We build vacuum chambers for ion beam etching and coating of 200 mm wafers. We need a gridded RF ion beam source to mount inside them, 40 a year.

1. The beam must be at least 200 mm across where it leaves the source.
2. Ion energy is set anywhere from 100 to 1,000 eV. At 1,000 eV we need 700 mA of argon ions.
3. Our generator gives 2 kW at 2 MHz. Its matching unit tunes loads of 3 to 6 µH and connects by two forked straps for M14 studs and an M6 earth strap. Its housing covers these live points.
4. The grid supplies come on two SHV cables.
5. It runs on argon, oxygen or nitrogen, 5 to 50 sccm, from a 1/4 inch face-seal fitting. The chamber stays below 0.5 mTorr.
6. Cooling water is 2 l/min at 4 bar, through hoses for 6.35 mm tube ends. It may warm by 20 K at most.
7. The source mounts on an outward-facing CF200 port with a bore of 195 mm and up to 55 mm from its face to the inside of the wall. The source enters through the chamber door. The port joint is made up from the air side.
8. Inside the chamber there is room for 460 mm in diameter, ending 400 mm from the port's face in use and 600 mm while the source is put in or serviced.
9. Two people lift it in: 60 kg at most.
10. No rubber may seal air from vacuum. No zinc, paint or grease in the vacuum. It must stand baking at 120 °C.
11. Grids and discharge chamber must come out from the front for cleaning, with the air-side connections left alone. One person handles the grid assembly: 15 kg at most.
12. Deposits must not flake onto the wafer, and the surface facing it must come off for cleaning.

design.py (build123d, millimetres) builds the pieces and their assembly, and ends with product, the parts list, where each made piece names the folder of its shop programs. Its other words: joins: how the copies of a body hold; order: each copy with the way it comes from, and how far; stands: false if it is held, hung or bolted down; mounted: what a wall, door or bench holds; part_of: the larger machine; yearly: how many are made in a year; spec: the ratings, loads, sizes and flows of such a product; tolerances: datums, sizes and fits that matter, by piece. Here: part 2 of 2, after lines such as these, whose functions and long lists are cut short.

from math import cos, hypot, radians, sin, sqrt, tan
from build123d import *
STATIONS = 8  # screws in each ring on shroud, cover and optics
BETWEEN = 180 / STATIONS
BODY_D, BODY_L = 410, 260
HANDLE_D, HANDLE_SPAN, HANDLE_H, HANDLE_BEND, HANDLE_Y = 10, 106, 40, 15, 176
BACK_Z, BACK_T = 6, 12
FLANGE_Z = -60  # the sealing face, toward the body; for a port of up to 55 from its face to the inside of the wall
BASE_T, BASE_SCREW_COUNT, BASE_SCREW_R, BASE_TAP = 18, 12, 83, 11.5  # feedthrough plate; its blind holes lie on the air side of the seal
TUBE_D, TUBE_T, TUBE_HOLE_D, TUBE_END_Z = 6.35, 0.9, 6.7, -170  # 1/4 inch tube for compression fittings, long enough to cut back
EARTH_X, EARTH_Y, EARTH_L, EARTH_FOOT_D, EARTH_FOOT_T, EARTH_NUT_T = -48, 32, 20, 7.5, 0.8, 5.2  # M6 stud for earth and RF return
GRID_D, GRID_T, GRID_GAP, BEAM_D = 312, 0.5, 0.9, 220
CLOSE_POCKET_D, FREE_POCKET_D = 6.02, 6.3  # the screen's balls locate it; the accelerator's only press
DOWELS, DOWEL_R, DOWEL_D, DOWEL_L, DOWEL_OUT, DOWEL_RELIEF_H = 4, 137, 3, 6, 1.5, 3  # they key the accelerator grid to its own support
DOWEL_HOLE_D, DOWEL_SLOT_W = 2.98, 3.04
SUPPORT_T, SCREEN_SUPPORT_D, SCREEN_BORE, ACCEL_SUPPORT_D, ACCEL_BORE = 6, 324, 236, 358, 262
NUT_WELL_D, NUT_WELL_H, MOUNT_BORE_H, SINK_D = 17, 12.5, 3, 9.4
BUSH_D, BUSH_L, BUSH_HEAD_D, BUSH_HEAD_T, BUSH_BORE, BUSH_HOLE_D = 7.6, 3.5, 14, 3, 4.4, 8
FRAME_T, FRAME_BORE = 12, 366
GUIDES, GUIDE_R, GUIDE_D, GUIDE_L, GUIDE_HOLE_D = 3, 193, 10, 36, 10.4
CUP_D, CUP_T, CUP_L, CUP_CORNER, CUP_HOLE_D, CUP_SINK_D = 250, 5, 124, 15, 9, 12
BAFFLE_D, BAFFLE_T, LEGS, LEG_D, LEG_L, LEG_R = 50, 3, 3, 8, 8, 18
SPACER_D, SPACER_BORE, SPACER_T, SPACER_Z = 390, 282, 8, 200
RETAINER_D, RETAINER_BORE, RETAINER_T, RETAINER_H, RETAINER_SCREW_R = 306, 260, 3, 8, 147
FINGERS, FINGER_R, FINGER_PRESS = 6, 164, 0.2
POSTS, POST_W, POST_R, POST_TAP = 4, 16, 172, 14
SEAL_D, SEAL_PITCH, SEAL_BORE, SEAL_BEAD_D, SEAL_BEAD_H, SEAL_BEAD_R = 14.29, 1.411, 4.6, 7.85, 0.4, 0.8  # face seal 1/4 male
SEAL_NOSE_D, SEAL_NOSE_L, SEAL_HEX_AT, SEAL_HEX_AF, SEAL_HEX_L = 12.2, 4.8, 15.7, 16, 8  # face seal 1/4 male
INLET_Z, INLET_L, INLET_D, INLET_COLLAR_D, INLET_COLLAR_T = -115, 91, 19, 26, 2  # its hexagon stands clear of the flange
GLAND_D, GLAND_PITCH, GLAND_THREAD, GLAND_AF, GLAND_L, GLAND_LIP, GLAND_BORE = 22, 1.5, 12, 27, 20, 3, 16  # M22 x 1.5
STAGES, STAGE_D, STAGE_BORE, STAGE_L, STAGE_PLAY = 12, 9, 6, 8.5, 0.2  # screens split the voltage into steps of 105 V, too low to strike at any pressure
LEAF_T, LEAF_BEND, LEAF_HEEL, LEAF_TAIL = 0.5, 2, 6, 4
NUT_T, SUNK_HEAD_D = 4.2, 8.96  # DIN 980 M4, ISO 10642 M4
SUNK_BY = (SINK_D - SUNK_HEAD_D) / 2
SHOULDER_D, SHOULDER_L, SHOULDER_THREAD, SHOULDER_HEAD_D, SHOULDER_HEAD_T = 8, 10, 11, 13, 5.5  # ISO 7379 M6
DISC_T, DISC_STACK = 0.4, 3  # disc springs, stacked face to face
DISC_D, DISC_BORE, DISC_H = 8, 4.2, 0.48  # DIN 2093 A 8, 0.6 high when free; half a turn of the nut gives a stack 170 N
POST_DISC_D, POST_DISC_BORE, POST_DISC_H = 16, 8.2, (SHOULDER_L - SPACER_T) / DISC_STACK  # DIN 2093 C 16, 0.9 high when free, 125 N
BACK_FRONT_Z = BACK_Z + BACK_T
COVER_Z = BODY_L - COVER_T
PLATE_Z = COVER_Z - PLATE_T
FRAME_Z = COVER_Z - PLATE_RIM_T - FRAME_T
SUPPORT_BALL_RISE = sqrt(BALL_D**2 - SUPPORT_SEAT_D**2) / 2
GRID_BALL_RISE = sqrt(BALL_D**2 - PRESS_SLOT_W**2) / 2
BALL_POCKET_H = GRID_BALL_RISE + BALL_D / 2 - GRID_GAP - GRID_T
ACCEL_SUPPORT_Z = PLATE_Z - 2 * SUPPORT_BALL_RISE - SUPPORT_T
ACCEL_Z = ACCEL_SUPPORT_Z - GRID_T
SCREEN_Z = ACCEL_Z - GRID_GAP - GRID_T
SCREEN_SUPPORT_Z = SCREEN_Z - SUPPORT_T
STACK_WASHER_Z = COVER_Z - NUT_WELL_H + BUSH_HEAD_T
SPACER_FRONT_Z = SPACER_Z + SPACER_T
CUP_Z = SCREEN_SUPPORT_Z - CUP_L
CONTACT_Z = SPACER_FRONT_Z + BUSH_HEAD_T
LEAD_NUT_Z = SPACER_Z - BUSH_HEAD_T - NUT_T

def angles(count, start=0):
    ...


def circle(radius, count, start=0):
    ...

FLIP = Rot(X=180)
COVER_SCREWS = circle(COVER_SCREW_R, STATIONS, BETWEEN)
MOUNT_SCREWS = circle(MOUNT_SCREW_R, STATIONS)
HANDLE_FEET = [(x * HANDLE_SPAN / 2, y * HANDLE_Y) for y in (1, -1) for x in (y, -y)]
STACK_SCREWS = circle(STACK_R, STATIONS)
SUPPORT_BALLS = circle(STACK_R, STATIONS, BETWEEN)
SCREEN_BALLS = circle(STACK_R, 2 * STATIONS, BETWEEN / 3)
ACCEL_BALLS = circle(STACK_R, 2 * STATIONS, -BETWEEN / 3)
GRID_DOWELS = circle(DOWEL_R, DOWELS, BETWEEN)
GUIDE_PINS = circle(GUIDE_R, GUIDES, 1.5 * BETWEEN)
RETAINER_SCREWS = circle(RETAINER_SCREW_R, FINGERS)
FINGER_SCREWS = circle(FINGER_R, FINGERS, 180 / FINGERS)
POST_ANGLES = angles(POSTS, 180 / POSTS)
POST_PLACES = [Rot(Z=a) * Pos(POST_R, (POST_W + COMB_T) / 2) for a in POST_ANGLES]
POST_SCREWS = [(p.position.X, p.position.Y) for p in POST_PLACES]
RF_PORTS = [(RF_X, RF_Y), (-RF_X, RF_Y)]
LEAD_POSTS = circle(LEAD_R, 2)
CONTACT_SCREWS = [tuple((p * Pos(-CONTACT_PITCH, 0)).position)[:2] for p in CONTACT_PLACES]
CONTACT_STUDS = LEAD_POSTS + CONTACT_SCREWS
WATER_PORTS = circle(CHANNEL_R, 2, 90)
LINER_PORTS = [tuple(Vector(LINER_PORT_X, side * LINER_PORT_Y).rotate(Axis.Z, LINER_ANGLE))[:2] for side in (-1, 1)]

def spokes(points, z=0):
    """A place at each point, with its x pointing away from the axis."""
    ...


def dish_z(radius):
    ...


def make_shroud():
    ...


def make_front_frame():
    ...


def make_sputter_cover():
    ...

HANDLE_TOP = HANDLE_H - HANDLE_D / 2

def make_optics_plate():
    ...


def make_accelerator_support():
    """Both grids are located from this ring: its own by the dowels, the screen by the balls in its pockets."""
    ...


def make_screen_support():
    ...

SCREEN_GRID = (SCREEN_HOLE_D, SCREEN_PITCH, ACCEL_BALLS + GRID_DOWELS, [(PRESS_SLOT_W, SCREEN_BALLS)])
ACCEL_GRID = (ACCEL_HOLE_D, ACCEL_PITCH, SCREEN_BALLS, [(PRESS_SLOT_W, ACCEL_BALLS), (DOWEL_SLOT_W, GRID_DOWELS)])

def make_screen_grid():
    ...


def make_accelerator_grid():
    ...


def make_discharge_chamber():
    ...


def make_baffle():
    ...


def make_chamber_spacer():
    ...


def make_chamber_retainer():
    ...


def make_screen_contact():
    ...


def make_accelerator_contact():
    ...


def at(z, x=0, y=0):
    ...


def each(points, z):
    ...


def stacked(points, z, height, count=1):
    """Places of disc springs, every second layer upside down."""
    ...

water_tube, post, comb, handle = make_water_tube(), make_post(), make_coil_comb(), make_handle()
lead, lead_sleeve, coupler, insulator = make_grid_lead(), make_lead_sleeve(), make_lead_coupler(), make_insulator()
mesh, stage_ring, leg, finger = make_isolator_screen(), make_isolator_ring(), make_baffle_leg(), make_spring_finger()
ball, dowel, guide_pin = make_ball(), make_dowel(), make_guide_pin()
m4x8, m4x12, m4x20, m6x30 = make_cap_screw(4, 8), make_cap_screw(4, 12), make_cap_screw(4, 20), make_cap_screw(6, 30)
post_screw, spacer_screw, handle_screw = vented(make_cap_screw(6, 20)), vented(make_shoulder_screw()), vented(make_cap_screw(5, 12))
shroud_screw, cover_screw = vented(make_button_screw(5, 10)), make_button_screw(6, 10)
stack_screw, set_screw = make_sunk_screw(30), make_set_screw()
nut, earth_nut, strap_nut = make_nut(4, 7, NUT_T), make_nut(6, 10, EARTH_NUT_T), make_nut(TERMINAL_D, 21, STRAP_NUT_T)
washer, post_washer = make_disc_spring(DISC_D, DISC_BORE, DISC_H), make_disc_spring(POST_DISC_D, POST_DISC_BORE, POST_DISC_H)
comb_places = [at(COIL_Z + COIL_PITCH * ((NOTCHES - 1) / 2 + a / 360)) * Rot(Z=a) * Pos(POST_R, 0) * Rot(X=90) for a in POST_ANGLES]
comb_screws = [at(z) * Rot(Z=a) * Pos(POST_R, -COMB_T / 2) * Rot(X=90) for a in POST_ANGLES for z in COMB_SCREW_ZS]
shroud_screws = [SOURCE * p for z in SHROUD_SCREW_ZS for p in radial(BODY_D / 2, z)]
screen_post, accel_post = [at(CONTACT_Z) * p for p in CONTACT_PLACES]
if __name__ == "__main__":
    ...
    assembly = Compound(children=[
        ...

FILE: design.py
        *[p * nut for p in each(LEAD_POSTS, LEAD_NUT_Z) + each(CONTACT_STUDS, CONTACT_Z + LEAF_T + DISC_H)],  # Lead nut
        *[p * FLIP * insulator for p in each(CONTACT_STUDS, SPACER_Z)],  # Insulator
        *[p * insulator for p in each(CONTACT_STUDS, SPACER_FRONT_Z)],  # Insulator
        *[p * washer for p in stacked(CONTACT_STUDS, CONTACT_Z + LEAF_T, DISC_H)],  # Lead washer
        *[p * FLIP * m4x20 for p in each(CONTACT_SCREWS, SPACER_Z - BUSH_HEAD_T)],  # Contact screw
        screen_post * make_screen_contact(),  # Screen contact-1
        accel_post * make_accelerator_contact(),  # Accelerator contact-1
        *[at(BACK_FRONT_Z) * p * post for p in POST_PLACES],  # Post
        *[p * FLIP * post_screw for p in each(POST_SCREWS, BACK_Z)],  # Post screw
        *[p * post_washer for p in stacked(POST_SCREWS, SPACER_FRONT_Z, POST_DISC_H, DISC_STACK)],  # Spacer washer
        *[p * spacer_screw for p in each(POST_SCREWS, SPACER_Z)],  # Spacer screw
        *[p * comb for p in comb_places],  # Coil comb
        *[p * Pos(Z=DISC_H / 2) * washer for p in comb_screws],  # Comb washer
        *[p * Pos(Z=DISC_H) * m4x12 for p in comb_screws],  # Comb screw
        at(SPACER_Z) * make_chamber_spacer(),  # Chamber spacer-1
        *[p * Rot(Z=180) * finger for p in each(FINGER_SCREWS, SPACER_Z - LEAF_T)],  # Spring finger
        *[p * FLIP * m4x8 for p in each(FINGER_SCREWS, SPACER_Z - LEAF_T)],  # Finger screw
        at(CUP_Z) * make_discharge_chamber(),  # Discharge chamber-1
        *[p * leg for p in each(circle(LEG_R, LEGS), CUP_Z + CUP_T)],  # Baffle leg
        at(CUP_Z + CUP_T + LEG_L) * make_baffle(),  # Baffle-1
        at(SPACER_FRONT_Z) * make_chamber_retainer(),  # Chamber retainer-1
        *[p * m4x8 for p in each(RETAINER_SCREWS, SPACER_FRONT_Z + RETAINER_T)],  # Retainer screw
        at(0) * make_shroud(),  # Shroud-1
        at(FRAME_Z) * make_front_frame(),  # Front frame-1
        *[p * shroud_screw for p in shroud_screws],  # Shroud screw
        at(SCREEN_SUPPORT_Z) * make_screen_support(),  # Screen support-1
        *[p * FLIP * stack_screw for p in each(STACK_SCREWS, SCREEN_SUPPORT_Z + SUNK_BY)],  # Stack screw
        at(SCREEN_Z) * make_screen_grid(),  # Screen grid-1
        *[p * ball for p in each(ACCEL_BALLS, ACCEL_Z - GRID_BALL_RISE)],  # Grid ball
        *[p * ball for p in each(SCREEN_BALLS, SCREEN_Z + GRID_T + GRID_BALL_RISE)],  # Grid ball
        at(ACCEL_Z) * make_accelerator_grid(),  # Accelerator grid-1
        at(ACCEL_SUPPORT_Z) * make_accelerator_support(),  # Accelerator support-1
        *[p * dowel for p in each(GRID_DOWELS, ACCEL_SUPPORT_Z - DOWEL_OUT)],  # Grid dowel
        *[p * ball for p in each(SUPPORT_BALLS, PLATE_Z - SUPPORT_BALL_RISE)],  # Support ball
        at(PLATE_Z) * make_optics_plate(),  # Optics plate-1
        *[p * FLIP * guide_pin for p in each(GUIDE_PINS, FRAME_Z + FRAME_T)],  # Guide pin
        *[p * insulator for p in each(STACK_SCREWS, STACK_WASHER_Z - BUSH_HEAD_T)],  # Insulator
        *[p * washer for p in stacked(STACK_SCREWS, STACK_WASHER_Z, DISC_H, DISC_STACK)],  # Stack washer
        *[p * nut for p in each(STACK_SCREWS, STACK_WASHER_Z + DISC_STACK * DISC_H)],  # Stack nut
        at(COVER_Z) * make_sputter_cover(),  # Sputter cover-1
        *[p * cover_screw for p in each(COVER_SCREWS, BODY_L)],  # Cover screw
        *[at(BODY_L, 0, y) * handle for y in (HANDLE_Y, -HANDLE_Y)],  # Handle
        *[p * FLIP * handle_screw for p in each(HANDLE_FEET, COVER_Z)],  # Handle screw
        *[p * m4x12 for p in each(MOUNT_SCREWS, COVER_Z - MOUNT_BORE_H)],  # Mount screw
    ])

STEEL, ALUMINA, QUARTZ, COPPER, SPRING = "stainless steel 304L", "ceramic Al2O3", "quartz glass", "copper OFHC", "nickel alloy 625"
SHV = "weldable SHV vacuum feedthrough, 5 kV, 5 A"
FRONT, REAR = [1, 0, 0], [-1, 0, 0]


def made(material, finish, *names, **more):
    return {name: {"folder": name.lower().replace(" ", "_"), "material": material, "finish": finish, **more} for name in names}


def bought(what, *names, material="stainless steel 304", finish="stainless steel", **more):
    return {name: {"bought": what, "material": material, "finish": finish, **more} for name in names}


def thread(male, d, pitch, start, end):
    return {"male": male, "d": d, "pitch": pitch, "from": [0, 0, start], "to": [0, 0, end]}


def copies(name, last=1, first=1):
    return [f"{name}-{i}" for i in range(first, last + 1)]


def put(names, way=FRONT, travel=40):
    return {"put": names, "from": way, "travel": travel}


def layers(name, count):
    return [put(copies(name, (i + 1) * count, i * count + 1)) for i in range(DISC_STACK)]


def group(name, first, *steps):
    return {"group": name, "steps": [{"put": [first]}, *steps]}


def outward(angle, length=1):
    return [0, length * cos(radians(angle)), length * sin(radians(angle))]


def shroud_screw_steps(first):
    return [put([f"Shroud screw-{i}"], outward(a)) for i, a in enumerate(angles(STATIONS, BETWEEN), first)]


def point(z, x=0, y=0):
    return list(at(z, x, y).position)


def grid_bands(seats):
    """The hole pattern, and both flanks of the seats that locate it."""
    width, points = seats[-1]
    flanks = [(spokes(points)[0] * Pos(0, side * width / 2, GRID_T / 2)).position for side in (-1, 1)]
    pattern = {"at": [0, 0, dish_z(0) + GRID_T / 2], "position": 0.05}
    return {"general": "ISO 2768-fH", "features": [pattern, *[{"at": list(p), "place": 0.01} for p in flanks]]}


def water(ports):
    inlet, outlet = (point(TUBE_END_Z + 2, *port) for port in ports)
    return {"of": "water", "bar": 4, "in": inlet, "out": outlet, "bore": 4}


product = {
    "name": "Gridded RF ion beam source",
    "yearly": 40,
    "pieces": {
        **made(STEEL, "polished stainless steel", "Shroud"),
        # Bead-blasted before passivation, the plate with its seats and threads masked
        **made(STEEL, "matte grey bead-blasted stainless steel", "Sputter cover", "Optics plate", "Handle"),
        **made(STEEL, "black ceramic coat", "Liner"),  # sprayed on the inside only, over its tube
        **made(STEEL, "stainless steel", "Back plate", "Neck", "Feedthrough plate", "Flange", "Channel lid", "Water tube", "Liner tube", "Front frame",
               "Post", "Guide pin", "Screen support", "Accelerator support", "Chamber spacer", "Chamber retainer", "Grid lead", "Lead coupler"),
        **made("stainless steel 316L", "stainless steel", "Gas inlet", threads=[
            thread(True, SEAL_D, SEAL_PITCH, SEAL_NOSE_L, SEAL_HEX_AT), thread(True, GLAND_D, GLAND_PITCH, INLET_L - GLAND_THREAD, INLET_L)]),
        **made(STEEL, "silver", "Isolator nut", threads=[thread(False, GLAND_D, GLAND_PITCH, 0, GLAND_THREAD)]),
        **made("molybdenum", "dark grey molybdenum", "Screen grid", "Accelerator grid"),
        **made(QUARTZ, "clear", "Discharge chamber", "Baffle", "Baffle leg"),
        **made(ALUMINA, "white ceramic", "Insulator", "Coil comb", "RF insulator", "Gas isolator", "Isolator ring", "Lead sleeve"),
        **made(COPPER, "copper", "RF coil", "RF terminal"),
        **made("nickel alloy Kovar", "nickel", "RF sleeve", "Isolator foot"),
        **made(SPRING, "stainless steel", "Spring finger", "Screen contact", "Accelerator contact", flexible=True),
        **bought("alumina ball 6, grade 25", "Grid ball", "Support ball", material=ALUMINA, finish="white ceramic"),
        **bought("woven wire filter disc 9.25, 100 mesh", "Isolator screen", material="stainless steel 316L", flexible=True),
        **bought("metal C-ring 190 x 2.4 for inside pressure, silver-plated", "Flange seal", material="nickel alloy 718", finish="silver", flexible=True),
        **bought(SHV, "Feedthrough shell", "Feedthrough pin"),
        **bought(SHV, "Feedthrough insulator", material=ALUMINA, finish="white ceramic"),
        **bought("ORING 10x2", "O-ring", material="rubber FKM", finish="black rubber"),
        **bought("ISO7380 M5x10 vented", "Shroud screw"),
        **bought("ISO7380 M6x10 silver-plated", "Cover screw"),  # silver keeps the threads that are opened in service from galling
        **bought("ISO4762 M4x8 silver-plated", "Finger screw", "Retainer screw"),
        **bought("ISO4762 M4x12 silver-plated", "Mount screw", "Comb screw"),
        **bought("ISO4762 M6x30 silver-plated", "Flange screw"),
        **bought("ISO4762 M4x20", "Contact screw"),
        **bought("ISO4762 M5x12 vented", "Handle screw"),
        **bought("ISO4762 M6x20 vented", "Post screw"),
        **bought("shoulder screw 8 x 10, M6, ISO 7379, vented, silver-plated", "Spacer screw", threads=[thread(True, 6, 1, 0, -SHOULDER_THREAD)]),
        **bought("ISO10642 M4x30", "Stack screw"),
        **bought("ISO4026 M3x4", "Set screw"),
        **bought("ISO2338 3x6", "Grid dowel"),
        **bought("all-metal lock nut DIN 980 V M4, silver-plated", "Stack nut", "Lead nut", threads=[thread(False, 4, 0.7, 0, NUT_T)]),
        **bought("ISO4035 M14x1.5", "Strap nut", material="brass", finish="brass"),
        **bought("weld stud ISO 13918 PT M6 x 20", "Earth stud", threads=[thread(True, 6, 1, EARTH_FOOT_T, EARTH_L)]),
        **bought("ISO4032 M6", "Earth nut"),
        **bought("disc spring DIN 2093 A, 8 x 4.2 x 0.4, 210 N", "Stack washer", "Lead washer", "Comb washer", material="nickel alloy 718", flexible=True),
        **bought("disc spring DIN 2093 C, 16 x 8.2 x 0.4, 154 N", "Spacer washer", material="nickel alloy 718", flexible=True),
    },
    "joins": [
        # Vacuum furnace, silver-copper, no flux
        *[[f"RF insulator-{i}", f"{metal}-{i}", "braze"] for metal in ("RF sleeve", "RF terminal") for i in (1, 2)],
        *[["RF coil-1", name, "braze"] for name in copies("RF terminal", 2)],
        ["Gas isolator-1", "Isolator foot-1", "braze"],
        # Vacuum furnace, nickel filler; the turns are first spread against the shell and tacked to it every 100
        ["Liner tube-1", "Liner-1", "braze"],
        # TIG, from the vacuum side
        *[[name, "Feedthrough plate-1", "weld"] for name in ("Neck-1", "Gas inlet-1", "Liner tube-1", *copies("RF sleeve", 2), *copies("Feedthrough shell", 2))],
        *[[name, "Back plate-1", "weld"] for name in ("Neck-1", "Liner-1")],
        # Welded on the air side
        *[[name, "Feedthrough plate-1", "weld"] for name in ("Channel lid-1", "Earth stud-1")],
        *[[name, "Channel lid-1", "weld"] for name in copies("Water tube", 2)],
        # In reamed holes
        *[[name, "Accelerator support-1", "press"] for name in copies("Grid dowel", DOWELS)],
        *[[name, "Optics plate-1", "press"] for name in copies("Guide pin", GUIDES)],
        # Quartz fused in the flame
        *[[name, other, "weld"] for name in copies("Baffle leg", LEGS) for other in ("Baffle-1", "Discharge chamber-1")],
    ],
    "order": [
        # Brazed units
        group("coil", "RF coil-1", *[put(copies(name, 2), REAR, 140) for name in ("RF sleeve", "RF insulator", "RF terminal")]),
        group("liner", "Liner-1", put(["Liner tube-1"], REAR, 200)),
        group(
            "isolator", "Gas isolator-1",
            put([f"Isolator screen-{STAGES + 1}"], REAR, 120),
            *[put([f"Isolator {part}-{i}"], REAR, 120) for i in range(STAGES, 0, -1) for part in ("ring", "screen")],
            put(["Isolator foot-1"], REAR),
        ),
        # Welded base
        group("water ring", "Channel lid-1", put(copies("Water tube", 2), REAR)),
        {"put": ["Feedthrough plate-1"]},
        put(["@water ring"], REAR),
        put(["Earth stud-1"], REAR),
        put(["Gas inlet-1"], travel=90),
        put(["Neck-1"]),
        put(["Back plate-1"]),
        # Once the base is electropolished: leads, while their set screws lie open, then liner and coil
        *[put([f"Feedthrough {part}-{i}" for part in ("shell", "insulator", "pin")], travel=130) for i in (1, 2)],
        put(copies("Lead coupler", 2)),
        put(copies("Grid lead", 2)),
        *[put(copies("Set screw", 2 * i, 2 * i - 1), outward(a), 160) for i, a in enumerate(angles(2), 1)],
        put(["@liner"], travel=400),
        put(["@coil"], travel=400),
        *[put([name], REAR, 120) for name in copies("Earth nut", 2)],
        put(copies("Strap nut", 2), REAR, 70),
        put(copies("Strap nut", 4, 3), REAR, 70),
        # Gas isolator, tightened with a box spanner
        put(["O-ring-1"], travel=260),
        put(["@isolator"], travel=260),
        put(["Isolator nut-1"], travel=260),
        # Lead fittings
        put(copies("Lead sleeve", 2), travel=150),
        put(copies("Lead nut", 2)),
        put(copies("Insulator", 2)),
        # Posts and combs
        put(copies("Post", POSTS), travel=210),
        put(copies("Post screw", POSTS), REAR),
        *[{"put": [f"Coil comb-{i}"], "path": [outward(a, 12), [120, 0, 0]]} for i, a in enumerate(POST_ANGLES, 1)],
        *[put(copies(name, 2 * i, 2 * i - 1), outward(a - 90)) for name in ("Comb washer", "Comb screw") for i, a in enumerate(POST_ANGLES, 1)],
        # Spacer, contacts and discharge chamber
        group(
            "spacer", "Chamber spacer-1",
            put(copies("Spring finger", FINGERS), REAR),
            put(copies("Finger screw", FINGERS), REAR),
            put(copies("Insulator", 4, 3), REAR),
            put(copies("Contact screw", 2), REAR),
            put(copies("Insulator", 8, 5)),
            put(["Screen contact-1", "Accelerator contact-1"]),
            put(copies("Lead washer", 4, 3)),
            put(copies("Lead nut", 6, 5)),
        ),
        put(["@spacer"]),
        *layers("Spacer washer", POSTS),
        put(copies("Spacer screw", POSTS)),
        put(copies("Lead washer", 2)),
        put(copies("Lead nut", 4, 3)),
        group("chamber", "Baffle-1", put(copies("Baffle leg", LEGS), REAR), put(["Discharge chamber-1"], REAR, 140)),
        put(["@chamber"], travel=150),
        put(["Chamber retainer-1"]),
        put(copies("Retainer screw", FINGERS)),
        # Shroud
        group("shroud", "Shroud-1", put(["Front frame-1"]), *shroud_screw_steps(STATIONS + 1)),
        put(["@shroud"], travel=250),
        *shroud_screw_steps(1),
        # Ion optics, stacked face up on a jig and lifted in by the handles
        group("accelerator ring", "Accelerator support-1", put(copies("Grid dowel", DOWELS), REAR)),
        group("plate", "Optics plate-1", put(copies("Guide pin", GUIDES), REAR)),
        group("cover", "Sputter cover-1", put(copies("Handle", 2)), put(copies("Handle screw", 4), REAR)),
        group(
            "optics", "Screen support-1",
            put(copies("Stack screw", STATIONS), REAR),
            put(["Screen grid-1"]),
            put(copies("Grid ball", len(SCREEN_BALLS + ACCEL_BALLS))),
            put(["Accelerator grid-1"]),
            put(["@accelerator ring"]),
            put(copies("Support ball", STATIONS)),
            put(["@plate"], travel=50),
            put(copies("Insulator", STATIONS + 8, 9)),
            *layers("Stack washer", STATIONS),
            put(copies("Stack nut", STATIONS)),
            put(["@cover"]),
            put(copies("Cover screw", STATIONS)),
        ),
        put(["@optics"], travel=50),
        put(copies("Mount screw", STATIONS)),
        # At the chamber, once the neck is through the port
        group("mount", "Flange-1", put(["Flange seal-1"])),
        put(["@mount"], REAR, 120),
        put(copies("Flange screw", BASE_SCREW_COUNT), REAR, 120),
    ],
    "stands": False,
    "mounted": ["Flange-1"],
    "part_of": "vacuum chamber for ion beam etching and coating",
    "tolerances": {
        "Screen grid": grid_bands(SCREEN_GRID[-1]),
        "Accelerator grid": grid_bands(ACCEL_GRID[-1]),
        "Screen support": {"general": "ISO 2768-fH", "datums": [[SCREEN_BORE / 2 + 5, 0, SUPPORT_T]],
                           "features": [{"at": [*ACCEL_BALLS[0], SUPPORT_T - BALL_POCKET_H], "place": 0.03}]},
        "Accelerator support": {"general": "ISO 2768-fH", "datums": [[ACCEL_BORE / 2 + 5, 0, 0]],
                                "features": [{"at": [*SCREEN_BALLS[0], BALL_POCKET_H], "place": 0.03},
                                             {"at": [*SCREEN_BALLS[0], BALL_POCKET_H / 2], "d": CLOSE_POCKET_D, "size": "H7", "position": 0.03},
                                             {"at": [*GRID_DOWELS[0], SUPPORT_T / 2], "d": DOWEL_HOLE_D, "size": "H7", "position": 0.03}]},
    },
    "spec": {
        "mates": [
            ["Flange-1", "CF200 flange", point(FLANGE_Z), FRONT],
            ["Gas inlet-1", "face seal 1/4 male", point(INLET_Z), REAR],
            *[[name, "tube 6.35", point(TUBE_END_Z, *port), REAR] for name, port in zip(copies("Water tube", 2), WATER_PORTS)],
            *[["RF coil-1", "tube 6.35", point(TUBE_END_Z, *port), REAR] for port in RF_PORTS],
            *[["Liner tube-1", "tube 6.35", point(TUBE_END_Z, *port), REAR] for port in LINER_PORTS],
        ],
        "vacuum": ["Feedthrough plate-1", "Flange-1"],  # the wall that shuts the port; the vessel is the host's
        "mbar": 6e-4,
        "bake_c": 150,
        "wetted": ["Gas inlet-1", "O-ring-1", "Isolator foot-1", *copies("Isolator screen", STAGES + 1), *copies("Isolator ring", STAGES), "Gas isolator-1",
                   "Discharge chamber-1", "Baffle-1", *copies("Baffle leg", LEGS), "Screen support-1", "Screen grid-1", "Accelerator grid-1"],
        "meets": ["Ar plasma", "O2 plasma", "N2 plasma"],  # before the isolator's tip, only the gases
        "wafer": 200,
        "watts": 2000,  # at 2 MHz
        "volts": 1200,  # screen grid; the accelerator stands at -180
        "bar": 4,  # cooling water
        "range_c": [15, 350],  # uncooled pieces inside the liner
        "hot": {"Discharge chamber-1": 450, "Screen grid-1": 550, "Accelerator grid-1": 400},  # at full power
        "size": [BODY_L + HANDLE_H - TUBE_END_Z, BODY_D, BODY_D],
        "grams": 51000,
        "loads": [  # each handle lifts half of the source, face up or on its side
            {"on": "Handle-1", "newtons": 250, "way": way, "at": point(BODY_L + HANDLE_TOP, 0, HANDLE_Y)} for way in (FRONT, [0, 0, 1])
        ],
        "flows": [  # the coil is live, so the user's hoses are plastic; they join the water paths in series
            water(RF_PORTS),
            water(WATER_PORTS),
            water(LINER_PORTS),
            {"of": "argon", "bar": 0.01, "in": point(INLET_Z + 2), "out": point(ACCEL_SUPPORT_Z + 1), "bore": 1},
        ],
    },
}
